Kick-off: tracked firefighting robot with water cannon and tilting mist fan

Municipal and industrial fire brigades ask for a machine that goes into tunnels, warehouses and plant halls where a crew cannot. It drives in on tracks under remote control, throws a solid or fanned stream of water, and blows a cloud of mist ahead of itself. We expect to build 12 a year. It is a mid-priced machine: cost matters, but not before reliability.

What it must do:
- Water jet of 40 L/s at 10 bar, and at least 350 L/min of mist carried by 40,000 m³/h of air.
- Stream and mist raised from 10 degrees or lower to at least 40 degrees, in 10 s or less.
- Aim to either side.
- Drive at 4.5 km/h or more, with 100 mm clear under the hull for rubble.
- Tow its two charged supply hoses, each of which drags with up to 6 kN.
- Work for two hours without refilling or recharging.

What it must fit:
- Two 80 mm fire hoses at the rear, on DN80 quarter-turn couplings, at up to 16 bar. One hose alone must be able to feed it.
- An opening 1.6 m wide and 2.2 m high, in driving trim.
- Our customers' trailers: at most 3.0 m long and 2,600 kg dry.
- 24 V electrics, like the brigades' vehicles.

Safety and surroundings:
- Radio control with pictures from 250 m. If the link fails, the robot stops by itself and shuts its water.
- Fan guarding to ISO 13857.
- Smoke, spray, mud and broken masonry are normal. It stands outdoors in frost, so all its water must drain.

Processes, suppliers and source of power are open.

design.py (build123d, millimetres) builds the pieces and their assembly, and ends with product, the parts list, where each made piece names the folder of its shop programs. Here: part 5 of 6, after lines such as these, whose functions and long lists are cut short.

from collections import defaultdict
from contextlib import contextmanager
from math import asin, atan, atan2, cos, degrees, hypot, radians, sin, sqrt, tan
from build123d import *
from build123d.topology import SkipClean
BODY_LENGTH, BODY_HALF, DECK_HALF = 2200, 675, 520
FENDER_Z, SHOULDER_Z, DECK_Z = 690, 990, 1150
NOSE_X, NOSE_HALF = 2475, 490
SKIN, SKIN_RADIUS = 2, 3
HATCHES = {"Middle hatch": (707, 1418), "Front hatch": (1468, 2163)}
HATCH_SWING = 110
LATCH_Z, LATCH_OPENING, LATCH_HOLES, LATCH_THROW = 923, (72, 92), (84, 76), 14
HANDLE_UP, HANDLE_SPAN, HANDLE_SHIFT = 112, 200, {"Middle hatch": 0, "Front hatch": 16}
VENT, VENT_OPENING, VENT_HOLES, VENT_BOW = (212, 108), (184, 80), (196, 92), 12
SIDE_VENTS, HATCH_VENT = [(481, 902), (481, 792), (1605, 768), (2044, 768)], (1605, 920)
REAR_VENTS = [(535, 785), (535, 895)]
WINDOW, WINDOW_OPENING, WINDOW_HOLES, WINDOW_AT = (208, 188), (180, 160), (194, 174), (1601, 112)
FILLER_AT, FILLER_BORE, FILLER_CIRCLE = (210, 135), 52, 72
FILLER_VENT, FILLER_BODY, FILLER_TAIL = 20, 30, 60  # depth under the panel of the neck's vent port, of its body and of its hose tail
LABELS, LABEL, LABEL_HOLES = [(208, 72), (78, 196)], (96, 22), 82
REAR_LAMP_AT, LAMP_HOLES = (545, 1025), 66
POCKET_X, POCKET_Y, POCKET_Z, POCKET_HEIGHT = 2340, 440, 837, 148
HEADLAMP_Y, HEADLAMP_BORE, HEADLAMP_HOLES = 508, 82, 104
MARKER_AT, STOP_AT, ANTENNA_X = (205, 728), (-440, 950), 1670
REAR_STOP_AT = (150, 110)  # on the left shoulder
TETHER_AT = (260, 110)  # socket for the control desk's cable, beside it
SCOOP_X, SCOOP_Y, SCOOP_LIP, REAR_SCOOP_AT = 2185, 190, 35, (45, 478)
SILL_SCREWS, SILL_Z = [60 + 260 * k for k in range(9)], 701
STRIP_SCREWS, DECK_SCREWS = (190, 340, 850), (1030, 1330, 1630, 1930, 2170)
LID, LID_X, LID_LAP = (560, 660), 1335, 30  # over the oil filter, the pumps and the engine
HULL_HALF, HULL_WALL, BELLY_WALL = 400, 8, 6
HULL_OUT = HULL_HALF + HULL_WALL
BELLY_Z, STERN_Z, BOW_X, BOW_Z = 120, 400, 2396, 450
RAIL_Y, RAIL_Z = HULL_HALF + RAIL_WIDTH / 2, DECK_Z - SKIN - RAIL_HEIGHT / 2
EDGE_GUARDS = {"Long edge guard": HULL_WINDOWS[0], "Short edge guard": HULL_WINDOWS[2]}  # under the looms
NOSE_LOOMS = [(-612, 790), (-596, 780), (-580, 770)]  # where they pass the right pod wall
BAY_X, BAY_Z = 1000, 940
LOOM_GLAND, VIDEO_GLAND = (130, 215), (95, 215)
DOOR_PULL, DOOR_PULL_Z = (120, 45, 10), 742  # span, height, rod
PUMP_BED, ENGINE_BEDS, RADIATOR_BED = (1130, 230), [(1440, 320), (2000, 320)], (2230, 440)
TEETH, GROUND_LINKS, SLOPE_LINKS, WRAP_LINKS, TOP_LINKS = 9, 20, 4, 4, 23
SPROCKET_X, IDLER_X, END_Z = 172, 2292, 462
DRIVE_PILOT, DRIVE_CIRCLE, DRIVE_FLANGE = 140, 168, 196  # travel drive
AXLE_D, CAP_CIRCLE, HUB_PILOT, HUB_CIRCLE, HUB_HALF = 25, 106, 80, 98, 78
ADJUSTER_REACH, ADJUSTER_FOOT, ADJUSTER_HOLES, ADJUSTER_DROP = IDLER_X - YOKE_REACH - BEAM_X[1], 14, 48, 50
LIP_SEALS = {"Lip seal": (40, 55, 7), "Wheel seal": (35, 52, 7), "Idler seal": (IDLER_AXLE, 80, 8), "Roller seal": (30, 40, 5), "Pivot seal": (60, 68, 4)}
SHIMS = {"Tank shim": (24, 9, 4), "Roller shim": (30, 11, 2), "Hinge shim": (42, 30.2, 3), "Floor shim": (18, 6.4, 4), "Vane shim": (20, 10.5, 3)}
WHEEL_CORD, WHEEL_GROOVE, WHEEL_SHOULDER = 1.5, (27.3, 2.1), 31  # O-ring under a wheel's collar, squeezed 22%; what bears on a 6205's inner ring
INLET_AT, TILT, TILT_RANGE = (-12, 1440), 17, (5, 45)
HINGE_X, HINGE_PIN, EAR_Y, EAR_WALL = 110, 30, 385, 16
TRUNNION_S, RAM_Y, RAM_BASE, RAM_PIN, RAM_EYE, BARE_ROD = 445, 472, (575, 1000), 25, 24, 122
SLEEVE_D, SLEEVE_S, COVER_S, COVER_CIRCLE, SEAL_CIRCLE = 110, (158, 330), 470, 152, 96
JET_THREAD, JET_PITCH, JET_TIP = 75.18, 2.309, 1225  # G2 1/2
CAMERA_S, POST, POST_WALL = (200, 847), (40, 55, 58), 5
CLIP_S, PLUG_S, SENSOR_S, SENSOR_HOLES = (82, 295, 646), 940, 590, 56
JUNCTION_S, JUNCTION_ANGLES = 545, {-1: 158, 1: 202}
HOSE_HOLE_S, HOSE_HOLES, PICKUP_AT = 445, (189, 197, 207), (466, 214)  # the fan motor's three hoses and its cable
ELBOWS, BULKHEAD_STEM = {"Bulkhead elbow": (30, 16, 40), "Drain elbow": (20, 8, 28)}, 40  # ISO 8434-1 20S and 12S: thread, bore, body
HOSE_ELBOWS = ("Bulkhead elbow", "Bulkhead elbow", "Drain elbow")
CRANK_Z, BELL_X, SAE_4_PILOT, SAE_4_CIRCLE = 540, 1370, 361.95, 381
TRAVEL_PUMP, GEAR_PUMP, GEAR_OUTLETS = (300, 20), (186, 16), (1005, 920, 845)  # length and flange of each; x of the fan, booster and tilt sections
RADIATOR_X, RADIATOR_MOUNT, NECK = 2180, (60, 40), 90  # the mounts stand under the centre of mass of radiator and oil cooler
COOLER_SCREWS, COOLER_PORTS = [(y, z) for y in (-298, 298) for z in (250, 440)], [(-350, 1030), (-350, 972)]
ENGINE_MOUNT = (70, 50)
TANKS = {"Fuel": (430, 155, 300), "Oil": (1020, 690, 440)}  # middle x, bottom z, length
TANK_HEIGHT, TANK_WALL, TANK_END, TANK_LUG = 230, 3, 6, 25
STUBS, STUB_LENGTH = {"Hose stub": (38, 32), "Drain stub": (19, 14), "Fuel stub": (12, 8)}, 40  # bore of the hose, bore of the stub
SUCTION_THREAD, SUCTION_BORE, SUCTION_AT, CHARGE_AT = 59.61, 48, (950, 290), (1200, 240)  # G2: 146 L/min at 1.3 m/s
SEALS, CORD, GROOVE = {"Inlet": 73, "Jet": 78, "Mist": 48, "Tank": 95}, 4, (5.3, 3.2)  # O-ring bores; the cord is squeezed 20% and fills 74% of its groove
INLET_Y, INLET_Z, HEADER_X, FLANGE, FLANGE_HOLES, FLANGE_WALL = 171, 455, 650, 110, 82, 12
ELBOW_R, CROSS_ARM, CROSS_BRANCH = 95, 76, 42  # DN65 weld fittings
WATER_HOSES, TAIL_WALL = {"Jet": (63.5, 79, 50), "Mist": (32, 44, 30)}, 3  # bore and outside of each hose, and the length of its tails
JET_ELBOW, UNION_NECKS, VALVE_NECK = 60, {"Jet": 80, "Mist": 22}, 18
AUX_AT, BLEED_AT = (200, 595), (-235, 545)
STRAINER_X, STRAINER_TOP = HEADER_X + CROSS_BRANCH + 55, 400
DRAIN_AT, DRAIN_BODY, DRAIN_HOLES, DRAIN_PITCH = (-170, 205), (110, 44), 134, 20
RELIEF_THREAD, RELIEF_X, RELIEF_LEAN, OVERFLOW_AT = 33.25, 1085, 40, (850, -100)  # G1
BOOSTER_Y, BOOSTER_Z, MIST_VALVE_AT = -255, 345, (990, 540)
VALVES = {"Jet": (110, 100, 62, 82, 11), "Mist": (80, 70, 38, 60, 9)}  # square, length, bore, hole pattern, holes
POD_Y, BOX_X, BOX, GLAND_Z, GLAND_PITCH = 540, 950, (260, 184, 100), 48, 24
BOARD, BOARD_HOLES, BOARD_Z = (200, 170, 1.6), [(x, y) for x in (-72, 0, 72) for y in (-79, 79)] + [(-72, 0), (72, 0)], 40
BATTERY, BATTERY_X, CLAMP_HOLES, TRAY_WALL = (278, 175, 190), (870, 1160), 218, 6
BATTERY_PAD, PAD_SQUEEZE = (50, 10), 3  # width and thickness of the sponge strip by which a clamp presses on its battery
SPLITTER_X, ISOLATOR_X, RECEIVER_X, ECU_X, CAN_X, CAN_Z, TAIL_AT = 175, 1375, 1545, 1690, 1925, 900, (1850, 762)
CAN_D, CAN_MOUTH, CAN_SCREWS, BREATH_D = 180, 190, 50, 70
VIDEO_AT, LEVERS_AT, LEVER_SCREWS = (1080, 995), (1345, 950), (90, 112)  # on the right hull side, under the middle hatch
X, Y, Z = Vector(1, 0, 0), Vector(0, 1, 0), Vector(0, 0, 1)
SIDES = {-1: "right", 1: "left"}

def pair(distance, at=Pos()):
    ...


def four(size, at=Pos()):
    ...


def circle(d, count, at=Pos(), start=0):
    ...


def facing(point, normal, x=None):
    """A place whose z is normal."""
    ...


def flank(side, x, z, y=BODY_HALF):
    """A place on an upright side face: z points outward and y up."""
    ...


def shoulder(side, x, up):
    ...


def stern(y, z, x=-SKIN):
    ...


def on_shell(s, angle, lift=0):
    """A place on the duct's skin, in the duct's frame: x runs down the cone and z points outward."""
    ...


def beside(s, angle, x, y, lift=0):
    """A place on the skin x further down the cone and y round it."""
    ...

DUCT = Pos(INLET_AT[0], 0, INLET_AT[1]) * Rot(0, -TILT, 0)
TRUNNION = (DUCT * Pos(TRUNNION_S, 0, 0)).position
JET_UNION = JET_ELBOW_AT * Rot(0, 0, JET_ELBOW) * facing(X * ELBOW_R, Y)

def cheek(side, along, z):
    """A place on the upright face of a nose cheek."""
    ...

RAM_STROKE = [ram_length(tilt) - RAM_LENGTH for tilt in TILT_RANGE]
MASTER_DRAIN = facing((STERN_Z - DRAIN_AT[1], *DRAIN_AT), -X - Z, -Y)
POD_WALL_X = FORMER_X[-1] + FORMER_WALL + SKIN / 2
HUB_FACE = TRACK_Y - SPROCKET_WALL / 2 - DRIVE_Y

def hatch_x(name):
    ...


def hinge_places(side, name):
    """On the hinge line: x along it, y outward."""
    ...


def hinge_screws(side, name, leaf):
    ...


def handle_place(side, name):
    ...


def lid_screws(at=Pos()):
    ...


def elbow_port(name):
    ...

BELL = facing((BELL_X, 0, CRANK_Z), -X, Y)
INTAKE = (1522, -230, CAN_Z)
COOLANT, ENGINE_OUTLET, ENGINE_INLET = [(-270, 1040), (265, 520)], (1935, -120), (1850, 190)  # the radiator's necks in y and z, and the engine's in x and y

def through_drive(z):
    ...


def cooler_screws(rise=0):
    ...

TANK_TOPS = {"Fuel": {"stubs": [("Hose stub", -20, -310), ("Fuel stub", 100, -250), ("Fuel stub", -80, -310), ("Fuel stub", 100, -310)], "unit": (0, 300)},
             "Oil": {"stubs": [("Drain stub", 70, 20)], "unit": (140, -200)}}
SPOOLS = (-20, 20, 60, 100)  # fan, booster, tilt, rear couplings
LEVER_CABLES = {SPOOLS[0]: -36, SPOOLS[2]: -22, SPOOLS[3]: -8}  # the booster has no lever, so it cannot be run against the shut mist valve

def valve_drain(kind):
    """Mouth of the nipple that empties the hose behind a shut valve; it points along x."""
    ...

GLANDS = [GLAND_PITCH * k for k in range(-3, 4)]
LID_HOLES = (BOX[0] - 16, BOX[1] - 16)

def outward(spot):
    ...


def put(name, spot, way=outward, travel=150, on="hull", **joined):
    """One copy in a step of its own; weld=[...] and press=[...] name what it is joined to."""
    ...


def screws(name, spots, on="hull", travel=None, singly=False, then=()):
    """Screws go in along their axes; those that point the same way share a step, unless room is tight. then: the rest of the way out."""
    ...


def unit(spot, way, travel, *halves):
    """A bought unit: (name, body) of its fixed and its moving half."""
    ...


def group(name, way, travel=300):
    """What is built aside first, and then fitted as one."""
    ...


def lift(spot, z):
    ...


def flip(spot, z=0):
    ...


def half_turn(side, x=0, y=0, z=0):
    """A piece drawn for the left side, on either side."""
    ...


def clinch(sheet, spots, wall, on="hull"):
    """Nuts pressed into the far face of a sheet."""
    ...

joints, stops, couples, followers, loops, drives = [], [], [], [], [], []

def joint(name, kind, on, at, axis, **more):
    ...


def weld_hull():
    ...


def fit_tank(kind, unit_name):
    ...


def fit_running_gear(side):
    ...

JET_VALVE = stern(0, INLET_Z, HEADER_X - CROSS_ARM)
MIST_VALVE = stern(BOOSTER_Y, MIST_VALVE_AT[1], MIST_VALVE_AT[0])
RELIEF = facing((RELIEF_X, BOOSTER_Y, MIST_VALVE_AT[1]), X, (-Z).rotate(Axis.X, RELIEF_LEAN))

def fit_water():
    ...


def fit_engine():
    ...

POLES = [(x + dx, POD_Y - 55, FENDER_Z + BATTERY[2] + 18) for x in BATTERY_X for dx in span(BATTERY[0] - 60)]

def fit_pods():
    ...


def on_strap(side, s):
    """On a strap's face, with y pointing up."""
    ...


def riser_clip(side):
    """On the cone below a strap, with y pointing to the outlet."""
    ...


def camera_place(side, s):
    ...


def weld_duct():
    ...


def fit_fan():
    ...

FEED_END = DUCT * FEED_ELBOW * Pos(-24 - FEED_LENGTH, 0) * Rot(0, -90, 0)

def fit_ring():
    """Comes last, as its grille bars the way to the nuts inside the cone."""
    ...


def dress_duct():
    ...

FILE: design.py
def ram_place(side):
    return facing((RAM_BASE[0], side * RAM_Y, RAM_BASE[1]), TRUNNION - Vector(RAM_BASE[0], 0, RAM_BASE[1]))

def fit_duct():
    with group("duct", Z, 500):
        weld_duct()
        fit_fan()
        dress_duct()
        fit_ring()
    joints.insert(0, {"name": "tilt", "type": "hinge", "on": "hull", "moves": "tilt", "at": (HINGE_X, 0, RAIL_Z), "axis": -Y, "range": [tilt - TILT for tilt in TILT_RANGE]})
    for side, word in SIDES.items():
        put("Hinge shim", flank(side, HINGE_X, RAIL_Z, HULL_HALF - SHIMS["Hinge shim"][2]), -X, 200)
        put("Hinge pin", boss := flank(side, HINGE_X, RAIL_Z, HULL_HALF))
        screws("Socket screw M8x25", [boss * Pos(22, 0, 48) * Rot(0, 90, 0)])
        cylinder, rod, spot = f"{word} cylinder", f"{word} rod", ram_place(side)
        ram = unit(spot, Y * side, 150, ("Tilt cylinder", cylinder), ("Tilt cylinder rod", rod))
        for (x, z), on in ((RAM_BASE, "hull"), ((TRUNNION.X, TRUNNION.Z), "tilt")):
            put("Pin washer", end := flank(side, x, z, RAM_Y + RAM_EYE / 2 + 0.3), on=on)
            screws("Bolt M10x25", [lift(end, 4)], on)
        joint(cylinder, "hinge", "hull", spot.position, Y)
        joint(rod, "slide", cylinder, spot.position, outward(spot), range=RAM_STROKE, holds_by=ram)
        stops.extend({"joint": rod, "at": at, "between": ram} for at in RAM_STROKE)
        loops.append({"between": [rod, "tilt"], "at": TRUNNION + Y * (side * RAM_Y), "axis": Y})
    # On their shortest arm, 333 mm, the cylinders pull 2,500 N m at 28 bar and 3,600 at their own relief's 40, where each pushes 7.9 kN at most;
    # their load-holding valves are the brake. Their own pump section, and a regulator on the way down, pass 8 L/min: 40 degrees in 8 s.
    drives.append({"joint": "tilt", "by": ["Tilt cylinder-1", "Tilt cylinder rod-1"], "rated": 2500, "peak": 3600, "speed": 5, "brake": True})


TAPPER = "Tapping screw 4.2x9.5"


def fit_vent(spot, on="hull"):
    put("Vent grille", spot, on=on)
    put("Vent frame", lift(spot, 2), on=on)
    screws(TAPPER, four(VENT_HOLES, lift(spot, 4)), on)


def hinge_bar(side, kind, leaf):
    return flip(Pos(hatch_x(kind), hinge_screws(side, kind, leaf)[0].position.Y, DECK_Z - SKIN))


def fit_hatch(side, kind):
    name, latch = f"{SIDES[side]} {kind.lower()}", f"{SIDES[side]} {kind.split()[0].lower()} latch"
    hinges, seat = hinge_places(side, kind), flank(side, hatch_x(kind), LATCH_Z)
    with group(name, [Z * 16, Vector(0, side * 250, 100)]):
        if kind == "Middle hatch":
            sheet = put(kind, Pos(hatch_x(kind), 0) * half_turn(side) * Pos(-hatch_x(kind), 0), None, on=name)
        else:
            sheet = put(f"{SIDES[side].title()} front hatch", Pos(), None, on=name)
        put("Hinge bar", hinge_bar(side, kind, 1), travel=20, on=name, weld=[sheet])
        if kind == "Front hatch":
            fit_vent(flank(side, *HATCH_VENT), name)
            put("Window pane", window := shoulder(side, *WINDOW_AT), on=name)
            put("Window frame", lift(window, 2), on=name)
            screws(TAPPER, four(WINDOW_HOLES, lift(window, 4)), name)
        put("Handle", handle := handle_place(side, kind), on=name)
        screws("Socket screw M8x12", pair(HANDLE_SPAN, flip(handle, -SKIN)), name)
        catch = unit(seat, Y * side, 100, ("Latch", name), ("Latch bolt", latch))
        screws(TAPPER, four(LATCH_HOLES, lift(seat, 2)), name)
        leaves = [unit(spot, Z, 100, ("Hinge", "hull"), ("Hinge leaf", name)) for spot in hinges]
        screws("Button screw M6x12", hinge_screws(side, kind, 1), name)
    screws("Button screw M6x12", hinge_screws(side, kind, -1))
    joint(name, "hinge", "hull", hinges[0].position, X * side, range=[0, HATCH_SWING], after={latch: LATCH_THROW}, holds_by=leaves[0])
    stops.append({"joint": name, "at": HATCH_SWING, "between": leaves[0]})
    joint(latch, "slide", name, seat.position, Z, range=[0, LATCH_THROW], holds_by=catch)
    stops.extend({"joint": latch, "at": at, "between": catch} for at in (0, LATCH_THROW))


def headlamp_place(side):
    return facing((POCKET_X, side * HEADLAMP_Y, POCKET_Z), X, Z)


def fit_stop(spot):
    put("Stop button", spot)
    put("Stop contacts", flip(spot, -SKIN))


def fit_covers():
    for side, word in SIDES.items():
        with group(f"{word} cover", Y * side, 350):
            panel = put(f"{word.title()} panel", Pos(), None)
            put("Pod end", half_turn(side, -SKIN / 2), -X, weld=[panel])
            strips = {}
            for kind in HATCHES:
                strips[kind] = sheet = put(kind.replace("hatch", "strip"), Pos(0, 0, DECK_Z - SKIN / 2) * Rot(90 - 90 * side, 0, 0) * Pos(0, 0, SKIN / 2 - DECK_Z), Z, weld=[panel])
                put("Hinge bar", hinge_bar(side, kind, -1), travel=20, weld=[sheet])
                put("Keeper", flank(side, hatch_x(kind), LATCH_Z, BODY_HALF - SKIN - 4), Y * -side, weld=[panel])
            if side > 0:
                put("Rear scoop", Pos(*REAR_SCOOP_AT, DECK_Z) * Rot(0, 0, 180), weld=[panel])
                fit_stop(shoulder(side, *REAR_STOP_AT))
                put("Tether socket", socket := shoulder(side, *TETHER_AT))
                put("Bulkhead nut", flip(socket, -SKIN), travel=30)
            else:
                put("Filler", neck := shoulder(side, *FILLER_AT))
                screws(TAPPER, circle(FILLER_CIRCLE, 4, lift(neck, 3), 45))
                for at in LABELS:
                    put("Label plate", label := shoulder(side, *at))
                    screws(TAPPER, pair(LABEL_HOLES, lift(label, 2)))
            for kind, sheet in strips.items():
                put(f"{kind} seal", half_turn(side, hatch_x(kind)), Vector(0, -side, -8), 25, glue=[panel, sheet])
            for spot in [flank(side, *at) for at in SIDE_VENTS] + [stern(side * y, z) for y, z in REAR_VENTS]:
                fit_vent(spot)
            put("Rear lamp", lamp := stern(side * REAR_LAMP_AT[0], REAR_LAMP_AT[1]))
            screws(TAPPER, pair(LAMP_HOLES, lift(lamp, 4)))
        screws("Button screw M6x12", [flank(side, x, SILL_Z) for x in SILL_SCREWS])
        screws("Button screw M5x10", [Pos(x, side * RAIL_Y, DECK_Z) for x in STRIP_SCREWS], singly=True)
    top = DECK_Z + SKIN
    with group("nose", [Z * 110, X * 1600]):
        deck = put("Deck", Pos(), None)
        clinch(deck, lid_screws(Pos(LID_X, 0, top)), SKIN)
        for side, word in SIDES.items():
            pocket = put("Lamp pocket", Pos(0, 0, POCKET_Z) * Rot(90 - 90 * side, 0, 0), -X, weld=[deck])
            put(f"{word.title()} cheek", Pos(), Y * side, weld=[deck, pocket])
            put("Low scoop" if side < 0 else "High scoop", Pos(SCOOP_X, side * SCOOP_Y, top), weld=[deck])
        for side in SIDES:
            put("Headlamp", lamp := headlamp_place(side), [X * 62, Vector(60, side * 150, 0)])
            screws(TAPPER, pair(HEADLAMP_HOLES, lift(lamp, 4)))
            put("Marker lamp", marker := cheek(side, *MARKER_AT) * Rot(0, 0, 90))
            screws(TAPPER, pair(LAMP_HOLES - 20, lift(marker, 4)))
        fit_stop(facing((NOSE_X, *STOP_AT), X))
        put("Antenna", Pos(ANTENNA_X, 0, top))
        put("Nut M12", flip(Pos(ANTENNA_X, 0, DECK_Z)))
    screws("Button screw M5x10", [Pos(x, side * RAIL_Y, top) for x in DECK_SCREWS for side in SIDES])
    put("Deck lid", Pos(LID_X, 0, top), [Z * 6, Y * 750])
    screws("Button screw M6x10", lid_screws(Pos(LID_X, 0, top + SKIN)))
    for side in SIDES:
        for kind in HATCHES:
            fit_hatch(side, kind)


weld_hull()
fit_tank("Fuel", "Fuel sender")
for side in SIDES:
    fit_running_gear(side)
fit_water()
fit_engine()
fit_tank("Oil", "Return filter")
fit_pods()
fit_duct()
fit_covers()


# ======================================================================== Cables and hoses
def run(d, finish, hull, tilt=(), bend=None, to="tilt"):
    """A cable through corners on the hull and then on the duct (or the body to); each corner is rounded as far as its neighbours leave room."""
    corners = [(body, p.position if isinstance(p, Location) else Vector(p)) for body, points in (("hull", hull), (to, tilt)) for p in points]
    legs = [b[1] - a[1] for a, b in zip(corners, corners[1:])]
    ways = [leg.normalized() for leg in legs]
    turns = [0] + [tan(radians(u.get_angle(v)) / 2) for u, v in zip(ways, ways[1:])] + [0]
    through = [[*corners[0], ways[0]]]
    for k, (body, at) in enumerate(corners[1:-1], 1):
        radius = min(bend or 5 * d, legs[k - 1].length / (turns[k - 1] + turns[k]), legs[k].length / (turns[k] + turns[k + 1]))
        before, after = at - ways[k - 1] * radius * turns[k], at + ways[k] * radius * turns[k]
        if (before - through[-1][1]).length > 0.5:
            through.append([body, before, ways[k - 1]])
        through.append([body, after, ways[k]])
    if (corners[-1][1] - through[-1][1]).length > 0.5:
        through.append([*corners[-1], ways[-1]])
    return {"d": d, "finish": finish, "through": through}


WIRE, LIVE, HOSE, WATER_HOSE, FIRE_HOSE = "black rubber", "red rubber", "#202020 rubber", "#a8221f rubber", "#7d7166 fabric"
LOOM_Z, TERMINAL_X = FENDER_Z + GLAND_Z, BOARD[0] / 2 - 2
PRESSURE_HOSE, RETURN_HOSE = 26, 44  # DN16 carries 57 to 80 L/min at 4.7 to 6.6 m/s; DN32 returns 146 L/min at 3 m/s
SPLITTER_TOP = FENDER_Z + 60


def over(stub):
    """Outside diameter of the hose on a stub."""
    return STUBS[stub][0] + 8


def stub_end(kind, k):
    _, x, y = TANK_TOPS[kind]["stubs"][k]
    return Pos(TANKS[kind][0] + x, y, TANKS[kind][1] + TANK_HEIGHT + STUB_LENGTH)


def loom(end, gland, x, corners, tilt=(), d=8):
    """From a terminal of the controller board through a gland in the box's rear (-1) or front (1) end, and straight on to x."""
    y = GLANDS[gland] - POD_Y
    return run(d, WIRE, [(BOX_X + end * TERMINAL_X, y, LOOM_Z), *([(x, y, LOOM_Z)] if corners else []), *(corners or [(x, y, LOOM_Z)])], tilt)


def mirrored(side, *corners):
    return [(x, side * y, z) for x, y, z in corners]


def duct_loom(side, gland, x):
    """Rises through a gland in the bay's floor, and hangs in a slack loop from there to a junction box under the duct."""
    rise, angle = (LOOM_GLAND[0], side * LOOM_GLAND[1]), JUNCTION_ANGLES[side]
    way = [(x, rise[1], LOOM_Z), (*rise, LOOM_Z), (*rise, BAY_Z + 76), (250, side * 195, BAY_Z + 45), (390, side * 175, 880)]
    return loom(-1, gland, x, way, [DUCT * on_shell(s, angle, 18) for s in (JUNCTION_S - 130, JUNCTION_S - 20.2)])


def video_cable(side):
    """Twin coaxial cable from the transmitter to a junction box, beside that box's loom."""
    rise, angle, x, y, z = (VIDEO_GLAND[0], side * VIDEO_GLAND[1]), JUNCTION_ANGLES[side], 550 + 12 * side, -465 + 10 * side, 775
    port = (VIDEO_AT[0] - 70, -HULL_OUT - 22, VIDEO_AT[1] + 15 * side)
    way = [port, (880, *port[1:]), (780, y, z), (x, y, z), (x, rise[1] + side * 25, z), (rise[0] + 70, rise[1] + side * 25, z), (*rise, z), (*rise, BAY_Z + 100), (250, side * 207, BAY_Z + 58), (390, side * 187, 880)]
    return run(7, WIRE, way, [DUCT * beside(s, angle, 0, -side * 11, 18) for s in (JUNCTION_S - 130, JUNCTION_S - 20.2)])


def camera_cable(side, s):
    """From a junction box round the cone to a strap, and along that through the clips to a camera."""
    rear, box = s == CAMERA_S[0], JUNCTION_ANGLES[side]
    riser, along = JUNCTION_S + (-10 if rear else 10), lambda s, y, lift: on_strap(side, s) * Pos(0, y, lift)
    corners = [DUCT * beside(riser, box, 0, -side * 30, 16)] + [DUCT * on_shell(riser - 2 * k, box + side * 15 * k, 13) for k in (1, 2, 3, 4)]
    clip = lambda s, way: [along(s - way * 22, 14, 6.5), along(s + way * 22, 14, 6.5)]
    if rear:
        corners[3:] = [riser_clip(side) * Pos(side * x, 14, 6.5) for x in (-25, 25)]
        corners += [along(riser - 12, -45, 7), along(riser - 12, 10, 9), along(TRUNNION_S, 44, 12), *clip(CLIP_S[1], -1), along(s, -12, 14), *clip(CLIP_S[0], -1), along(CLIP_S[0] - 52, 55, 22)]
    else:
        corners += [along(riser - 11, 18, 11), *clip(CLIP_S[2], 1)[:1], along(CLIP_S[2] + 50, 14, 6.5)]
    gland = camera_place(side, s) * Pos(-112, 0, 75)
    return run(7, WIRE, [], corners + [gland * Pos(-32, 0), gland])


def fan_hoses(k, start, port, d):
    """From the hull in a slack loop to an elbow in the cone, and inside the cone from that to the fan motor."""
    elbow, y = DUCT * on_shell(HOSE_HOLE_S, HOSE_HOLES[k]), start[-1][1]
    mouth = elbow * elbow_port(HOSE_ELBOWS[k])
    outer = run(d, HOSE, [*start, (290, y, start[-1][2]), (290, y, 900)], [mouth * Pos(-130, 0, 20), mouth])
    return outer, run(d, HOSE, [], [lift(elbow, -BULKHEAD_STEM), lift(elbow, -120), lift(DUCT * port, 100), DUCT * port])


def travel_hoses(side):
    """The closed circuit of one track."""
    port = END_Z + 66
    return [run(PRESSURE_HOSE, HOSE, mirrored(side, (1290, 58, 592), (1290, 170, 592), (330, 170, 612), (SPROCKET_X, 288, 612), (SPROCKET_X, 288, port))),
            run(PRESSURE_HOSE, HOSE, mirrored(side, (1250, 58, 592), (1250, 140, 592), (600, 140, 605), (SPROCKET_X, 140, 650), (SPROCKET_X, 330, 650), (SPROCKET_X, 330, port)))]


def lever_cable(spool):
    """Push-pull cable from an emergency lever to its spool."""
    k, x, end, y = SPOOLS.index(spool), LEVERS_AT[0] + LEVER_CABLES[spool], PUMP_BED[0] + spool, 35 - BOOSTER_Y
    return run(8, "grey plastic", [(x, -HULL_OUT, LEVERS_AT[1]), (x, -360, LEVERS_AT[1]), (x, -200, 890), (x, y, 860), (x, y, 670 - 20 * k), (end, y, 570 - 25 * k), (end, y, PUMP_BED[1] + 200)], bend=100)


def drain_hose(k, *way):
    """From a low point of the water system down to the belly, and under the fuel tank to port k of the master drain."""
    port, floor = (MASTER_DRAIN * Pos((k - 2) * DRAIN_PITCH, -DRAIN_BODY[1] / 2, -14)).position, BELLY_Z + BELLY_WALL + 8
    x, y, _ = way[-1]
    return run(12, WATER_HOSE, [*way, (x, y, floor), (x - 190, port.Y, floor), (port.X + port.Z - floor, port.Y, floor), port], bend=40)


def water_hose(kind, valve, union, corners, lead, bend):
    """From a valve's tail in one loop to a union on the duct, which it meets along the union's axis over lead."""
    _, d, tail = WATER_HOSES[kind]
    start, end = VALVES[kind][1] + VALVE_NECK + tail, UNION_NECKS[kind] + tail
    return run(d, WATER_HOSE, [lift(valve, start), *corners], [lift(union, end + lead), lift(union, end)], bend)


def drive_hose(side, k):
    """Case drain (0) and brake release (1) of a travel drive, to the travel pump."""
    z, x = END_Z - 28 * k, 1308 + 20 * k
    return run(12, HOSE, mirrored(side, (SPROCKET_X + 63 - 7 * k, 345, z), (x, 345, z), (x, 200, 490), (x, 58, 490)))


def ram_hose(side, k):
    """One of the two lines of a tilt cylinder."""
    port, y, x = ram_place(side) * Pos(-72, 0, 53 + 24 * k), 388 - 16 * k, 965
    start = [(1030 + 25 * k, 310, 290 - 20 * k), (1030 + 25 * k, y, 290 - 20 * k)] if side > 0 else [(1010, 265 - 25 * k, 255 + 20 * k), (x, 265 - 25 * k, 255 + 20 * k), (x, 120, 190 + 20 * k), (x, -y, 190 + 20 * k)]
    z = start[-1][2]
    return run(12, HOSE, [*start, (730, side * y, z), (730, side * y, 620), (440 - 25 * k, side * y, 620), (440 - 25 * k, side * y, 800), (440 - 25 * k, side * RAM_Y, 830)], [port * Pos(-50 - 20 * k, 0), port], to=f"{SIDES[side]} cylinder")


# Rails: 24 V from two batteries and the 55 A alternator, which joins them through an 80 A fuse ahead of the isolator. The isolator feeds the starter (250 A),
# and the controller board (19 A with all on) through a 25 A fuse. The board clamps surges at 53 V, makes its own 5 V, and fuses every feed and every output;
# outputs are switched on their plus side and read back. The hull is the starter's return; every other cable has its own return core.
# Rear plugs of the board: J1, J4 right and left rear lamp and track pickup, J4 also the rear stop button; J2, J3 duct junction boxes (cameras, inclinometer,
#   fan pickup, 0.5 A); J5 valve block (fan, booster, two tilt and two rear coupling solenoids, 1 A each), filter switch and oil temperature;
#   J6 jet valve (1.3 A) with its position, inlet pressure and fuel level; J7 mist valve (1.3 A) with its position, and booster pressure.
# Front plugs: J8, J9 headlamps and markers (0.9 A); J10 front stop button; J11 engine controller (CAN, run line); J12 radio receiver (CAN) and video
#   transmitter (0.6 A); J13 supply; J14 travel pump controls and brake release (1 A each; with no current the pumps centre and the brakes close).
# Both stop buttons and the receiver hold, on two channels, two force-guided relays in series that feed pumps, brake release, solenoids and water valves;
#   the board tries each channel by itself before every start. The buttons also break the engine's run line.
# Loss of radio stops the robot and leaves the engine running. The control desk's cable, plugged into the tether socket, then stands in for the radio at the
#   receiver, which closes the same two contacts, so the robot drives and sprays as before. The levers work fan, tilt and rear couplings without current,
#   and the hand pump frees the tracks for a tow.
# Video goes by coaxial cores through the junction boxes to its transmitter, and through the receiver's diplexer to the one whip.
# A branch leaves its loom at the nearest unit's plug; plugs, hose ends and their clamps are not drawn
cables = [
    loom(-1, 0, 370, [(280, -560, LOOM_Z), (SPLITTER_X + 30, -560, LOOM_Z)]),
    duct_loom(-1, 1, 540),
    duct_loom(1, 2, 565),
    loom(-1, 3, 590, [(590, POD_Y, LOOM_Z), (SPLITTER_X + 30, POD_Y, LOOM_Z)]),
    loom(-1, 4, 615, [(615, 215, LOOM_Z), (760, 215, 660), (1030, 215, 660), (1030, 215, PUMP_BED[1] + 150)]),
    loom(-1, 5, 640, [(640, -70, LOOM_Z), (640, -70, 620), (640, 0, 620), (JET_VALVE.position.X + 5, 0, 620)]),
    loom(-1, 6, 665, [(665, BOOSTER_Y, LOOM_Z), (665, BOOSTER_Y, 630), (MIST_VALVE_AT[0] - 95, BOOSTER_Y, 630)]),
    loom(1, 0, 1300, [(1400, *NOSE_LOOMS[0]), (2200, *NOSE_LOOMS[0]), (2250, -HEADLAMP_Y, POCKET_Z), (POCKET_X - 55, -HEADLAMP_Y, POCKET_Z)]),
    loom(1, 1, 1300, [(1400, *NOSE_LOOMS[1]), (2205, *NOSE_LOOMS[1]), (2250, -470, 780), (2250, -425, 900), (2340, -340, 900), (2340, 340, 900), (2235, 430, 920), (2215, HEADLAMP_Y, POCKET_Z), (POCKET_X - 55, HEADLAMP_Y, POCKET_Z)]),
    loom(1, 2, 1300, [(1400, *NOSE_LOOMS[2]), (2208, *NOSE_LOOMS[2]), (2212, -460, 770), (2215, -450, STOP_AT[1]), (2320, *STOP_AT), (NOSE_X - SKIN - 48, *STOP_AT)]),
    loom(1, 3, 1400, [(1470, -POD_Y, 775), (1650, -POD_Y, 775), (1650, -POD_Y, FENDER_Z + 45)]),
    loom(1, 4, RECEIVER_X - 55, []),
    loom(1, 5, ISOLATOR_X, [(ISOLATOR_X, -380, LOOM_Z), (ISOLATOR_X, -300, 800), (ISOLATOR_X, 300, 800), (ISOLATOR_X, 380, LOOM_Z), (ISOLATOR_X, POD_Y - 60, LOOM_Z)], d=10),
    loom(1, 6, 1310, [(1310, -20, LOOM_Z), (1310, -20, 660)]),
    # Batteries, starter, alternator, earth, engine and aerial
    run(11, WIRE, [POLES[0], (*POLES[0][:2], 980), (POLES[0][0], HULL_OUT, 980)]),
    run(11, LIVE, [POLES[1], (*POLES[1][:2], 980), (*POLES[2][:2], 980), POLES[2]]),
    run(11, LIVE, [POLES[3], (*POLES[3][:2], 980), (1360, 585, 980), (1360, 585, FENDER_Z + 70)]),
    run(11, LIVE, [(1385, 570, FENDER_Z + 70), (1385, 570, 850), (1385, 250, 850), (1520, 185, 770), (1520, 185, 615)]),
    run(9, LIVE, [(1820, 195, 730), (1740, 195, 730), (1660, 290, 760), (1365, 290, 825), (1365, POD_Y, 825), (1365, POD_Y, FENDER_Z + 70)]),
    run(11, WIRE, [(1450, HULL_HALF, 540), (1450, 202, 540)]),
    run(12, WIRE, [(1745, -510, FENDER_Z + 45), (1745, -510, 780), (1745, -330, 780), (1745, -270, 720), (1745, -215, 720)]),
    run(5, WIRE, [(1520, -570, FENDER_Z + 60), (1520, -570, 1000), (1520, -330, 1000), (ANTENNA_X, -230, 1090), (ANTENNA_X, 0, 1090), (ANTENNA_X, 0, DECK_Z + SKIN - 16)]),
    *[run(5, WIRE, [(VIDEO_AT[0] + 70, -HULL_OUT - 22, z), (x, -HULL_OUT - 22, z), (x, y, z - 170), (1505, y, z - 170), (1505, y, FENDER_Z + 60)]) for x, y, z in ((1200, -495, 980), (1225, -515, 1000))],
    *[video_cable(side) for side in SIDES],
    run(7, WIRE, [*[lift(shoulder(1, *TETHER_AT), -z) for z in (20, 70)], (TETHER_AT[0], 560, 830), (660, 560, 830), (660, -555, 830), (1580, -555, 830), (1580, -555, FENDER_Z + 60)]),
    # Branches to lamps, pickups and senders
    *[run(6, WIRE, mirrored(side, (SPLITTER_X - 15, REAR_LAMP_AT[0], SPLITTER_TOP), (SPLITTER_X - 15, REAR_LAMP_AT[0], 850), (60, *REAR_LAMP_AT), (-SKIN, *REAR_LAMP_AT))) for side in SIDES],
    run(6, WIRE, [(SPLITTER_X + 15, POD_Y, SPLITTER_TOP), (SPLITTER_X + 15, POD_Y, 900), *[lift(shoulder(1, *REAR_STOP_AT), -SKIN - z) for z in (90, 48)]]),
    *[run(6, WIRE, [*mirrored(side, (POCKET_X - 55, HEADLAMP_Y, 820), (2255, HEADLAMP_Y, 820), (2255, HEADLAMP_Y, MARKER_AT[1])), cheek(side, *MARKER_AT) * Pos(0, 0, -55), cheek(side, *MARKER_AT)]) for side in SIDES],
    *[run(6, WIRE, mirrored(side, (SPROCKET_X, 505, SPLITTER_TOP), (SPROCKET_X, 505, 820), (SPROCKET_X, 375, 820), (SPROCKET_X, 375, END_Z + 63))) for side in SIDES],
    run(6, WIRE, [(JET_VALVE.position.X - VALVES["Jet"][1], 65, 565), (430, 300, 565), (430, 300, 417)]),
    run(6, WIRE, [(JET_VALVE.position.X + 5, 0, INLET_Z + 110), (STRAINER_X - 75, 0, INLET_Z + 110)]),
    run(6, WIRE, [(MIST_VALVE_AT[0] + 5, BOOSTER_Y, 640), (1035, BOOSTER_Y, 640), (1035, BOOSTER_Y, 580)]),
    run(6, WIRE, [(1275, 310, 350), (1275, 365, 350), (1275, 365, 945), (1160, 200, 1025), (1160, -200, 1025), (1160, -200, 992)]),
    *[camera_cable(side, s) for side in SIDES for s in CAMERA_S],
    run(5, WIRE, [], [DUCT * beside(JUNCTION_S, JUNCTION_ANGLES[1], 20, -15, 16), DUCT * on_shell(SENSOR_S + 10, 204, 14), *[DUCT * on_shell(SENSOR_S, 200 + 15 * k, 13) for k in (1, 2, 3)], on_strap(1, SENSOR_S) * Pos(0, -70, 13), on_strap(1, SENSOR_S) * Pos(0, -22, 13)]),
    run(6, WIRE, [], [DUCT * beside(JUNCTION_S, JUNCTION_ANGLES[1], -20, -22, 18), DUCT * on_shell(495, 207, 30), DUCT * on_shell(*PICKUP_AT, 72), DUCT * on_shell(*PICKUP_AT, -90),
                      *[DUCT * Rot(PICKUP_AT[1] + 20, 0, 0) * Pos(COVER_S + 95, 0, r) for r in (150, 54)]]),
    # Oil. Fan, booster and auxiliaries take 57 kW of the engine's 104; walking with hoses in tow takes 10 more, and full speed under full pull 52.
    # The controller strokes the travel pumps back as the engine's speed droops.
    # The gear pump gives the fan 80 L/min at 230 bar, the booster 57 L/min at 165, and the tilt 8 L/min at up to 40, each behind its own relief.
    *[hose for side in SIDES for hose in travel_hoses(side)],
    run(SUCTION_BORE + 14, HOSE, [(SUCTION_AT[0], y, CRANK_Z) for y in (SUCTION_AT[1] - 75, 85)]),
    run(over("Hose stub"), HOSE, [(*CHARGE_AT, TANKS["Oil"][1] - STUB_LENGTH), (*CHARGE_AT, 500), (CHARGE_AT[0], 58, 500)]),
    run(over("Drain stub"), HOSE, [(1270, 20, 660), (1270, 20, 1075), lift(stub_end("Oil", 0), 115), stub_end("Oil", 0)]),
    run(PRESSURE_HOSE, HOSE, [(GEAR_OUTLETS[0], 0, CRANK_Z - 58), (GEAR_OUTLETS[0], 0, 330), (1030, 200, 330)]),
    run(PRESSURE_HOSE, HOSE, [(GEAR_OUTLETS[1], 0, CRANK_Z - 58), (GEAR_OUTLETS[1], 0, 275), (1065, 100, 275), (1065, 200, 275)]),
    run(14, HOSE, [(GEAR_OUTLETS[2], 0, CRANK_Z - 38), (GEAR_OUTLETS[2], 0, 420), (920, 90, 400), (1150, 90, 365), (1150, 200, 365)]),
    *[run(PRESSURE_HOSE, HOSE, [(x, 200, BOOSTER_Z), (x, BOOSTER_Y + 48, BOOSTER_Z)]) for x in (1210, 1250)],
    *[hose for k, port, y in ((0, -28, 80), (1, 28, 110))
      for hose in fan_hoses(k, [(1010, y + 150, 360), (880 - 20 * k, y + 150, 360), (750, y, 420), (750, y, 690)], facing((COVER_S + 152, port, -76), -Z), PRESSURE_HOSE)],
    *fan_hoses(2, [(1085, 58, 560), (1085, 112, 560), (1000, 112, 640), (850, 112, 640), (760, 150, 690)], facing(X * (COVER_S + 60), Z.rotate(Axis.X, HOSE_HOLES[2])) * Pos(0, 0, 54), 12),
    *[drive_hose(side, k) for side in SIDES for k in (0, 1)],
    *[ram_hose(side, k) for side in SIDES for k in (0, 1)],
    run(RETURN_HOSE, HOSE, [(1275, 240, PUMP_BED[1] + 150), (1275, 240, COOLER_PORTS[0][1]), *[(x, *COOLER_PORTS[0]) for x in (1480, RADIATOR_X - NECK)]], bend=140),
    run(RETURN_HOSE, HOSE, [*[(x, *COOLER_PORTS[1]) for x in (RADIATOR_X - NECK, 1480)], (1340, -200, 968), (1212, -200, 968)]),
    run(16, HOSE, [(BULKHEAD_STEM, *AUX_AT), (90, *AUX_AT), (200, 235, 530), (740, 235, 530), (880, 305, 320), (1010, 295, 320)]),
    run(16, HOSE, [(BULKHEAD_STEM, -AUX_AT[0], AUX_AT[1]), (90, -AUX_AT[0], AUX_AT[1]), (280, -190, 515), (640, -190, 515), (640, 145, 515), (710, 215, 515), (710, 215, 310), (1010, 215, 310)]),
    *[lever_cable(spool) for spool in LEVER_CABLES],
    run(12, HOSE, [(LEVERS_AT[0], HULL_OUT, LEVERS_AT[1]), (LEVERS_AT[0], 330, LEVERS_AT[1]), (LEVERS_AT[0], 330, CRANK_Z), (1300, 200, CRANK_Z), (1300, 58, CRANK_Z)]),
    # Fuel, air and coolant. The engine's fan draws 2.2 m3/s through 0.25 m2 in the nose and 0.03 under the scoops, then through oil cooler and radiator:
    # spraying on the move, 18 kW from the oil and 52 kW from the coolant warm it by 28 K. It leaves by the bay floor and the side and rear vents.
    run(over("Hose stub"), HOSE, [*[lift(shoulder(-1, *FILLER_AT), -z) for z in (FILLER_TAIL, 135)], (320, -480, 850), lift(stub_end("Fuel", 0), 335), stub_end("Fuel", 0)]),
    run(over("Fuel stub"), HOSE, [*[shoulder(-1, *FILLER_AT) * Pos(0, FILLER_BORE / 2 + y, -FILLER_VENT) for y in (0, 160)], (250, -440, 860), lift(stub_end("Fuel", 2), 305), stub_end("Fuel", 2)]),
    run(over("Fuel stub"), HOSE, [stub_end("Fuel", 3), lift(stub_end("Fuel", 3), 65), (700, -335, 490), (850, -375, 490), (1650, -375, 490), (1645, -375, 690), (1645, -180, 690), (1720, -180, 690)]),
    run(over("Fuel stub"), HOSE, [stub_end("Fuel", 1), lift(stub_end("Fuel", 1), 65), (700, -295, 490), (850, -340, 495), (1590, -340, 495), (1590, -340, 650), (1590, -180, 650), (1720, -180, 650)]),
    run(BREATH_D, HOSE, [INTAKE, (INTAKE[0], -POD_Y, CAN_Z), (CAN_X - CAN_MOUTH, -POD_Y, CAN_Z)]),
    run(BREATH_D, HOSE, [(x, -POD_Y, CAN_Z) for x in (CAN_X + CAN_MOUTH, POD_WALL_X + 4)]),
    run(46, HOSE, [(*ENGINE_OUTLET, COOLANT[0][1]), (ENGINE_OUTLET[0], *COOLANT[0]), (RADIATOR_X - NECK, *COOLANT[0])]),
    run(46, HOSE, [*[(ENGINE_INLET[0] + x, ENGINE_INLET[1], COOLANT[1][1]) for x in (0, 65)], *[(RADIATOR_X - NECK - x, *COOLANT[1]) for x in (65, 0)]]),
    # Water: the jet takes the supply's 10 bar and 40 L/s. The booster adds 12 bar and the feed loses 4, so the ring sprays 400 L/min at 18.
    # The booster runs only while the mist valve reports open; the relief valve holds its outlet to 24 bar on any supply, and spills under the hull.
    run(40, WATER_HOSE, [RELIEF * Pos(60, 0, 32), RELIEF * Pos(241, 0, 32), (*OVERFLOW_AT, 290), (*OVERFLOW_AT, BELLY_Z)]),
    drain_hose(0, (HEADER_X, -50, INLET_Z - 55), (HEADER_X, -50, 360), (610, -50, 310)),
    drain_hose(1, JET_VALVE * valve_drain("Jet"), JET_VALVE * valve_drain("Jet") * Pos(90, 0), (610, -106, 398)),

    drain_hose(2, *[(STRAINER_X, y, INLET_Z - drop) for y, drop in ((0, 165), (0, 225), (-150, 225))]),
    drain_hose(3, *[(MIST_VALVE_AT[0] - x, BOOSTER_Y, BOOSTER_Z - 92) for x in (15, 60)]),
    drain_hose(4, *[(MIST_VALVE * valve_drain("Mist") * Pos(x, 0)).position for x in (0, 42)]),
    run(12, WATER_HOSE, [(32, *BLEED_AT), (110, *BLEED_AT), (260, -100, BLEED_AT[1]), (STRAINER_X, -100, BLEED_AT[1]), (STRAINER_X, -56, BLEED_AT[1])]),
    run(48, WATER_HOSE, [(STRAINER_X, -65, BOOSTER_Z), (STRAINER_X, BOOSTER_Y, BOOSTER_Z), (MIST_VALVE_AT[0] - 30, BOOSTER_Y, BOOSTER_Z)]),
    water_hose("Mist", MIST_VALVE, FEED_END, [(280, BOOSTER_Y, MIST_VALVE_AT[1])], 370, 260),
    # The jet hose is a corrugated 16 bar hose with a wire helix, rated for a radius of 200; its loop, 1,077 long, keeps 240 or more (three diameters) over the whole tilt.
    water_hose("Jet", JET_VALVE, DUCT * JET_UNION, [(285, 0, INLET_Z), (75, -65, 590), (85, -150, 885)], 140, 400),
    # Lanyards of the dust caps, and those of the inlets' blank caps
    *[run(4, "black cord", mirrored(side, (-145, AUX_AT[0], AUX_AT[1] - 8), (-145, 215, 525), (-75, 225, 520), (-24, AUX_AT[0], 565), (-24, AUX_AT[0], AUX_AT[1] - 13)), bend=45) for side in SIDES],
    *[run(4, "black cord", mirrored(side, (-140, INLET_Y, INLET_Z - 42), (-130, INLET_Y, 368), (-35, INLET_Y, 368), (-28, INLET_Y, INLET_Z - 46)), bend=35) for side in SIDES],
    run(80, FIRE_HOSE, [(-150, -INLET_Y, INLET_Z), (-290, -INLET_Y, INLET_Z), (-1180, -INLET_Y, 41), (-1600, -INLET_Y, 41)], bend=700),
    run(80, FIRE_HOSE, [(-150, INLET_Y, INLET_Z), (-440, INLET_Y, INLET_Z), (-1170, -450, 190), (-1500, -850, 41), (-1700, -1080, 41)], bend=700),
]


# ======================================================================== Pieces
RED, BLACK, STEEL, ZINC = "#b4161b paint", "#17191a paint", "stainless steel", "zinc steel"
S235, S355, C45, V2A, ALU = "mild steel S235", "structural steel S355", "steel C45", "stainless steel 304", "aluminium 6061-T6"
MADE = {
    (S355, BLACK): ["Belly", "Hull side", "Bogie pivot", "Cylinder stud", "Lifting eye", "Beam bottom", "Beam end", "Beam top", "Beam face", "Sprocket spacer", "Sprocket disc", "Guide rail", "Slider", "Idler yoke",
                    "Doubler", "Idler disc", "Idler cap", "Bogie hub", "Bogie plate", "Bogie tie", "Axle cap", "Pump plate", "Beam rib"],
    (S235, BLACK): ["Cross tube", "Cross member", "Short skid", "Long skid", "Right fender", "Left fender", "Upstand", "Former", "Bay floor", "Battery tray", "Battery clamp", "Guard",
                    "Fuel trough", "Fuel lid", "Fuel tank end", "Oil trough", "Oil lid", "Oil tank end", "Hose stub", "Tank boss", "Dip tube",
                    "Drain stub", "Fuel stub", "Suction stub", "Oil baffle", "Partition", "Pod wall", "Belly cover", "Radiator stay", "Header stay"],
    (S355, RED): ["Rear wall", "Hinge boss", "Strap", "Trunnion", "Trunnion rib", "Ear", "Duct prop"],
    (S235, RED): ["Rear door", "Top rail", "Right panel", "Left panel", "Middle strip", "Front strip", "Pod end", "Middle hatch", "Right front hatch", "Left front hatch", "Keeper", "Deck", "Right cheek", "Left cheek", "Lamp pocket",
                  "Low scoop", "High scoop", "Rear scoop", "Upper shell", "Lower shell", "Inlet rim", "Rear rib", "Front rib", "Pad", "Camera post", "Hinge bar", "Deck lid"],
    (C45, BLACK): ["Road wheel", "Idler wheel", "Carrier roller"],
    ("alloy steel 42CrMo4", "steel"): ["Idler axle"],
    (C45, ZINC): ["Hinge pin", "Wheel axle", "Wheel sleeve", "Idler sleeve"],
    (S235, ZINC): ["Pin washer", "End washer", "Idler washer"],
    ("wear steel 450 HB", BLACK): ["Sprocket"],
    ("phosphor bronze", "bronze"): ["Bogie bush", "Ear bush"],
    (V2A, STEEL): ["Roller axle", "Roller washer", "Vent frame", "Window frame", "Label plate", "Vane", "Nozzle stay", "Drum", "Bulkhead", "Bearing sleeve", "Spindle", "Jet pipe", "Jet nipple", "Band", "Ring tab",
                   "Nozzle ring", "Feed pipe", "Feed stay", "Inlet pipe", "Inlet flange", "Valve flange", "Inlet socket", "Jet spider", "Jet baffle", "Wheel collar", "Header lug", "Outlet grille"],
    (V2A, BLACK): ["Pivot ring"],
    (ALU, "aluminium"): ["Seal cap", "Coupling cover", "Fan hub", "Clamp disc"],
    (ALU, "black anodised aluminium"): ["Jet nozzle", "Spray sleeve"],
    ("aluminium A356", "#3a3835 paint"): ["Blade"],
    ("PC", "#141618 plastic"): ["Window pane"],
    ("FR4", "green"): ["Controller board"],
}


def thread(d, start, end, male=False, pitch=None):
    pitch = pitch or {3: 0.5, 4: 0.7, 6: 1, 8: 1.25, 10: 1.5, 12: 1.75}[d]
    return {"male": male, "d": d, "pitch": pitch, "from": Vector(start), "to": Vector(end)}


def tapped(d, spots, depth):
    """Threads that run from places against their z."""
    return [thread(d, spot.position, lift(spot, -depth).position) for spot in spots]


def stem(d, length, pitch=None):
    return [thread(d, (0, 0, 0), (0, 0, -length), True, pitch)]


def bought(name, finish, material, kg=None, threads=None):
    return {"bought": name, "finish": finish, "material": material, **({"grams": round(1000 * kg)} if kg else {}), **({"threads": threads} if threads else {})}


GREY, RUBBER, IRON = "#4a4f54 paint", "black rubber", "cast iron"
DRIVE = "hydraulic travel drive: 20 cm3 piston motor, planetary gearbox 30:1, spring-applied disc brake, speed pickup, 250 bar"
ADJUSTER, RAM = "grease track adjuster, 80 stroke, with check valve and nitrogen recoil of 30 from 29 kN", "hydraulic cylinder 50/28 x 274 with spherical eyes and load-holding valves that relieve at 50 bar"
FAN_MOTOR = "hydraulic piston motor 28 cm3, SAE B, 250 bar, with coasting valve and speed pickup"
JET_VALVE_NAME, MIST_VALVE_NAME = (f"ball valve {size} with 24 V 30 W spring-return actuator, shut without current, and position sender" for size in ("DN65 25 bar", "DN40 40 bar"))
LATCH, HATCH_HINGE = "key-locking flush paddle latch with sprung bolt", "torque hinge 124, 11 N m, with 110 degree stop"
BOUGHT = {
    "Track": bought("track chain, 59 links of 90 pitch, with 180 rubber-padded shoes and master pin", "#1b1c1c paint", C45, 114),
    "Travel drive": bought(DRIVE, BLACK, IRON, 22, tapped(12, circle(DRIVE_CIRCLE, 8, flip(Pos()), 22.5), 20)),
    "Travel drive hub": bought(DRIVE, BLACK, IRON, 16, tapped(12, circle(DRIVE_CIRCLE, TEETH, Pos(0, 0, HUB_FACE)), 28)),
    "Track adjuster": bought(ADJUSTER, BLACK, C45),
    "Track adjuster rod": bought(ADJUSTER, BLACK, C45, None, tapped(10, [Pos(0, 0, ADJUSTER_REACH)], 24)),
    "Bogie buffer": bought("domed rubber buffer 60 x 70 with M10 stud", RUBBER, "rubber NR", 0.25, stem(10, 14)),
    "Duct bumper": bought("rubber buffer 48 x 20 with M8 stud", RUBBER, "rubber NR", 0.07, stem(8, 12)),
    "Thrust washer": bought("bronze thrust washer 60 x 80 x 4", "bronze", "phosphor bronze"),
    "Grease nipple": bought("grease nipple DIN 71412 C M8", ZINC, C45, None, stem(8, 8)),
    **{name: bought(f"shim washers {bore:.0f} x {d}, stacked to suit", STEEL, V2A) for name, (d, bore, _) in SHIMS.items()},
    "Roller bush": bought("oil-filled sintered bronze flanged bush 20 x 26 x 25", "bronze", "sintered bronze"),
    **{f"Bearing 6205 {ring} ring": {"bought": "BEARING 6205"} for ring in ("inner", "outer")},  # sealed, 2RS
    **{f"Bearing 6208 {ring} ring": bought("sealed ball bearing 6208-2RS, 40 x 80 x 18", "steel", "bearing steel 100Cr6", kg) for ring, kg in (("inner", 0.12), ("outer", 0.25))},
    **{f"Bearing 32010 {ring} ring": bought("tapered roller bearing 32010, 50 x 80 x 20, 88 kN static", "steel", "bearing steel 100Cr6", kg) for ring, kg in (("inner", 0.24), ("outer", 0.13))},
    "Engine": bought("four-cylinder turbo diesel engine 3.8 L 104 kW at 2600 rpm, SAE 4, with lagged manifold, water aftercooler, header tank, splined pump coupling, 24 V starter, alternator, fan and senders",
                     "#2f5f86 paint", IRON, 320, tapped(10, circle(SAE_4_CIRCLE, 12, BELL, 15), 22)),
    **{f"{kind} mount": bought("bonded rubber mount {} x {}, M12 steel stud and insert".format(*size), RUBBER, "rubber NR", kg, stem(12, 14) + tapped(12, [Pos(0, 0, size[1])], 20))
       for kind, size, kg in (("Engine", ENGINE_MOUNT, 0.4), ("Radiator", RADIATOR_MOUNT, 0.25))},
    "Travel pump": bought("tandem variable piston pump 2 x 28 cm3, SAE C with SAE B-B through-drive, 24 V proportional controls, brake valve and piloted tow bypasses",
                          GREY, IRON, 44, tapped(12, through_drive(TRAVEL_PUMP[0]), 24)),
    "Gear pump": bought("triple gear pump 31 + 22 + 3.2 cm3, SAE B with 15-tooth B-B spline, 250 bar", GREY, IRON, 17),
    "Brake hand pump": bought("hand pump 6 cm3, 30 bar, with reservoir and let-down valve, for brake release and towing", GREY, ALU, 2.4),
    "Radiator": bought("engine radiator 620 x 600 x 100, 1.2 kW/K, with fan shroud and top pins", "#26282a paint", ALU, 28, tapped(8, cooler_screws(), 16)),
    "Oil cooler": bought("oil cooler core 560 x 540 x 63, 0.55 kW/K, with cold bypass", "#26282a paint", ALU, 16),
    "Air cleaner": bought("dry air cleaner with water separator and pedestal", "#1c1c1c plastic", "PP", 3),
    "Silencer": bought("lagged spark-arresting silencer with pedestal and tail pipe", STEEL, V2A, 8),
    "Exhaust bellows": bought("exhaust bellows 70, 15 axial and 8 lateral each way, with slit socket and weld end", STEEL, V2A, 0.6),
    "Exhaust bend": bought("exhaust bend 70 x 1.5, 90 degrees, radius 105, with slit socket", STEEL, V2A),
    "Exhaust clamp": bought("exhaust band clamp 73", STEEL, V2A),
    "Exhaust lagging": bought("laced glass-fibre lagging jacket for 70 pipe, 25 thick, 650 C", "#b9b6ae fabric", "glass-fibre felt", 0.6),
    "Fan guard": bought("half of a welded wire fan guard 560, 2 mm rings at 10 mm, with two legs", ZINC, S235),
    "Valve block": bought("four-spool proportional valve 24 V, with three inlets relieved at 250, 180 and 40 bar, an 8 L/min lowering regulator and cable ends", GREY, IRON, 28),
    "Lever box": bought("bank of three remote levers for push-pull cables", GREY, ALU, 2),
    "Suction valve": bought("angle ball valve G2 with 51 hose tail and drain plug", "brass", "brass CW617N", 2.2, [thread(SUCTION_THREAD, (0, 0, 20), (0, 0, 48), False, JET_PITCH)]),
    "Relief valve": bought("water relief valve G1, set to 24 bar", "brass", "brass CW617N", 1.6, stem(RELIEF_THREAD, 18, JET_PITCH)),
    "Master drain": bought("five-port master drain valve, 40 bar", BLACK, "brass CW617N", 1.2),
    "Bleed cock": bought("bulkhead bleed cock M16 x 1.5, 25 bar", "#3a3a3c paint", "brass CW617N", 0.2, stem(16, 32, 1.5)),
    "Return filter": bought("tank-top return filter 200 L/min with filler, breather, blockage switch and temperature sender", "aluminium", ALU, 1.8),
    "Fuel sender": bought("fuel level sender on a flange", "aluminium", ALU, 0.7),
    "Booster pump": bought("centrifugal booster pump 400 L/min at 12 bar rise, with hydraulic motor and pressure sender", STEEL, V2A, 32,
                           [*tapped(8, four((60, 60), MIST_VALVE), 16), thread(RELIEF_THREAD, RELIEF.position, lift(RELIEF, -20).position, False, JET_PITCH)]),
    "Jet valve": bought(JET_VALVE_NAME, STEEL, V2A, 8),
    "Jet valve ball": bought(JET_VALVE_NAME, STEEL, V2A, 1.2),
    "Mist valve": bought(MIST_VALVE_NAME, STEEL, V2A, 4),
    "Mist valve ball": bought(MIST_VALVE_NAME, STEEL, V2A, 0.4),
    "Weld elbow": bought("butt-weld elbow DN65 90 degrees", STEEL, V2A),
    "Weld cross": bought("butt-weld cross DN65 with G1 1/2 branch and drain nipple", STEEL, V2A, None, [thread(47.8, (CROSS_BRANCH, 0, 0), (CROSS_BRANCH + 20, 0, 0), True, 2.309)]),
    "Strainer": bought("top-entry basket strainer G1 1/2, 25 bar, with pressure sender", STEEL, V2A, 7, [thread(47.8, (0, 0, 0), (20, 0, 0), False, 2.309)]),
    "Inlet coupling": bought("DN80 quarter-turn fire hose coupling, 16 bar, flanged, with check valve", "aluminium", ALU, 2.6, tapped(10, four((FLANGE_HOLES, FLANGE_HOLES), flip(Pos())), 18)),
    "Quick coupling": bought("hydraulic bulkhead quick coupling M20 with dust cap", "#3a3a3c paint", C45, 0.7, stem(20, BULKHEAD_STEM, 1.5)),
    "Jet elbow": bought(f"butt-weld elbow DN65 {JET_ELBOW} degrees", STEEL, V2A),
    "Jet union": bought("weld-on union DN65 with swaged end for 63 hose", STEEL, V2A),
    "Feed union": bought("weld-on union DN25 with swaged end for 32 hose", STEEL, V2A),
    "Feed elbow": bought("socket-weld elbow DN25 with spigot", STEEL, V2A),
    "Mist nozzle": bought("three-jet mist nozzle M10 x 1, 8.3 L/min at 18 bar", STEEL, V2A, None, stem(10, 5, 1)),
    "Drain cock": bought("drain cock M10 x 1", STEEL, V2A, 0.06, stem(10, 5, 1)),
    "Bulkhead elbow": bought("hydraulic bulkhead elbow 20S, M30 x 2, 400 bar", ZINC, C45, None, stem(30, BULKHEAD_STEM, 2)),
    "Drain elbow": bought("hydraulic bulkhead elbow 12S, M20 x 1.5", ZINC, C45, None, stem(20, BULKHEAD_STEM, 1.5)),
    "Elbow nut": bought("bulkhead lock nut 20S, M30 x 2", ZINC, C45, None, [thread(30, (0, 0, 0), (0, 0, 9), False, 2)]),
    "Screen": bought("welded wire screen, 2 mm wires at 10 mm, with a rim", BLACK, S235),
    "Nozzle gasket": bought("flat gasket for G2 1/2, 75 x 60 x 8", RUBBER, "rubber EPDM"),
    **{f"{kind} O-ring": {"bought": f"ORING {bore}x{CORD}"} for kind, bore in SEALS.items()},  # NBR
    "Wheel O-ring": {"bought": f"ORING {AXLE_D}x{WHEEL_CORD}"},  # NBR
    "Fan motor": bought(FAN_MOTOR, GREY, IRON, 10),
    "Fan motor shaft": bought(FAN_MOTOR, "steel", C45, 0.5),
    "Jaw coupling": bought("jaw coupling size 38, 114 long, keyed bores 35 and 22.2", "aluminium", ALU, 1),
    "Key": bought("parallel key DIN 6885 A 10 x 8 x 32", "steel", C45),
    **{name: bought("radial shaft seal {} x {} x {}".format(*size), RUBBER, "rubber NBR") for name, size in LIP_SEALS.items()},
    **{f"{name} seal": bought(f"self-adhesive lip seal 18 x 3, cut to a frame {x1 - x0} long", RUBBER, "rubber EPDM") for name, (x0, x1) in HATCHES.items()},
    **{name: bought(f"edge trim for 8 plate, {x1 - x0 - 50} long", RUBBER, "rubber EPDM") for name, (x0, x1, _, _) in EDGE_GUARDS.items()},
    "Grommet": bought("grommet 70 for an 80 hole", RUBBER, "rubber EPDM"),
    "Loom grommet": bought("membrane grommet for an 80 hole, pierced for three cables", RUBBER, "rubber EPDM"),
    "Blind grommet": bought("blind grommet for an 80 hole", RUBBER, "rubber EPDM"),
    "Stay bush": bought("flanged rubber bush 16 for a 30 hole", RUBBER, "rubber EPDM"),
    "Shroud seal": bought("EPDM sponge edge seal for 2 sheet, closed to a ring for a 560 hole", RUBBER, "foam"),
    "Battery pad": bought("self-adhesive EPDM sponge strip {} x {}, {} long, ASTM D1056 2A3".format(*BATTERY_PAD, BATTERY[1]), RUBBER, "foam"),
    "Terminal boot": bought("insulating boot for a pole clamp", RUBBER, "rubber EPDM"),
    "Door pull": bought("bow handle 120, M6", STEEL, V2A, None, tapped(6, pair(DOOR_PULL[0], flip(Pos())), 12)),
    "Tilt cylinder": bought(RAM, BLACK, S355, 7),
    "Tilt cylinder rod": bought(RAM, "chrome", C45, 2.8),
    "Camera": bought("camera 24 V 5 W with coaxial video output, in stainless housing, IP68, on ball foot", STEEL, V2A, 1.3, tapped(8, [flip(Pos())], 14)),
    "Cable clip": bought("P-clip 8", STEEL, V2A),
    "Inclinometer": bought("inclinometer 24 V with voltage output, IP67", "#1c1c1c plastic", "PA6-GF30", 0.08),
    "Junction box": bought("potted M12 distribution box with two coaxial feed-throughs", "#1c1c1c plastic", "PA6-GF30", 0.09),
    "Rear junction box": bought("potted three-way M12 distribution box", "#1c1c1c plastic", "PA6-GF30", 0.25),
    "Video transmitter": bought("four-channel video encoder and 2.4 GHz COFDM transmitter, 24 V 15 W, IP67", "aluminium", "aluminium A380", 0.8),
    "Battery": bought("lead-acid starter battery 12 V 74 Ah", "#202224 plastic", "PP", 18),
    "Isolator": bought("battery isolator 24 V 250 A with fuse box", "#202224 plastic", "PA6-GF30 V0", 0.7),
    "Radio receiver": bought("radio control receiver 24 V, CAN, 300 m, with two stop contacts, cable control input and antenna diplexer", "#d8b21c plastic", "PC V0", 0.8),
    "Engine controller": bought("engine control unit 24 V, CAN", "aluminium", "aluminium A380", 0.9),
    "Control box": bought("die-cast enclosure 260 x 184 x 100, IP67, with cable glands", "#8d9296 paint", "aluminium A380", None,
                          tapped(4, four(LID_HOLES, Pos(0, 0, BOX[2])), 14) + tapped(3, [Pos(x, y, BOARD_Z) for x, y in BOARD_HOLES], 9)),
    "Control box lid": bought("gasketed lid 260 x 184", "#8d9296 paint", "aluminium A380"),
    "Antenna": bought("dual-band whip antenna 433 MHz and 2.4 GHz, M12 foot", "#1c1c1c plastic", "PA6", 0.05, stem(12, 16)),
    "Tether socket": bought("keyed five-pole panel socket M20 x 1.5, IP67, with cap", "#3a3a3c paint", "brass CW617N", 0.08, stem(20, 20, 1.5)),
    "Stop button": bought("emergency stop button 22 mm", "#c0281e plastic", "PA6", 0.03, stem(22, 14, 1.5)),
    "Stop contacts": bought("contact block, two break contacts 24 V 6 A", "#1c1c1c plastic", "PA6 V0", 0.05, [thread(22, (0, 0, 0), (0, 0, 15), False, 1.5)]),
    "Headlamp": bought("LED headlamp 24 V 20 W, IP67", "chrome", "aluminium A380", 0.4),
    "Rear lamp": bought("LED rear lamp 24 V 3 W, IP67", "#e4e4e0 plastic", "PC", 0.08),
    "Marker lamp": bought("LED marker lamp 24 V 1 W, IP67", "#1c1c1c plastic", "PC", 0.03),
    "Filler": bought("fuel filler neck for 38 hose, with vent port and vented, lugged, locking cap", "aluminium", ALU, 0.6),
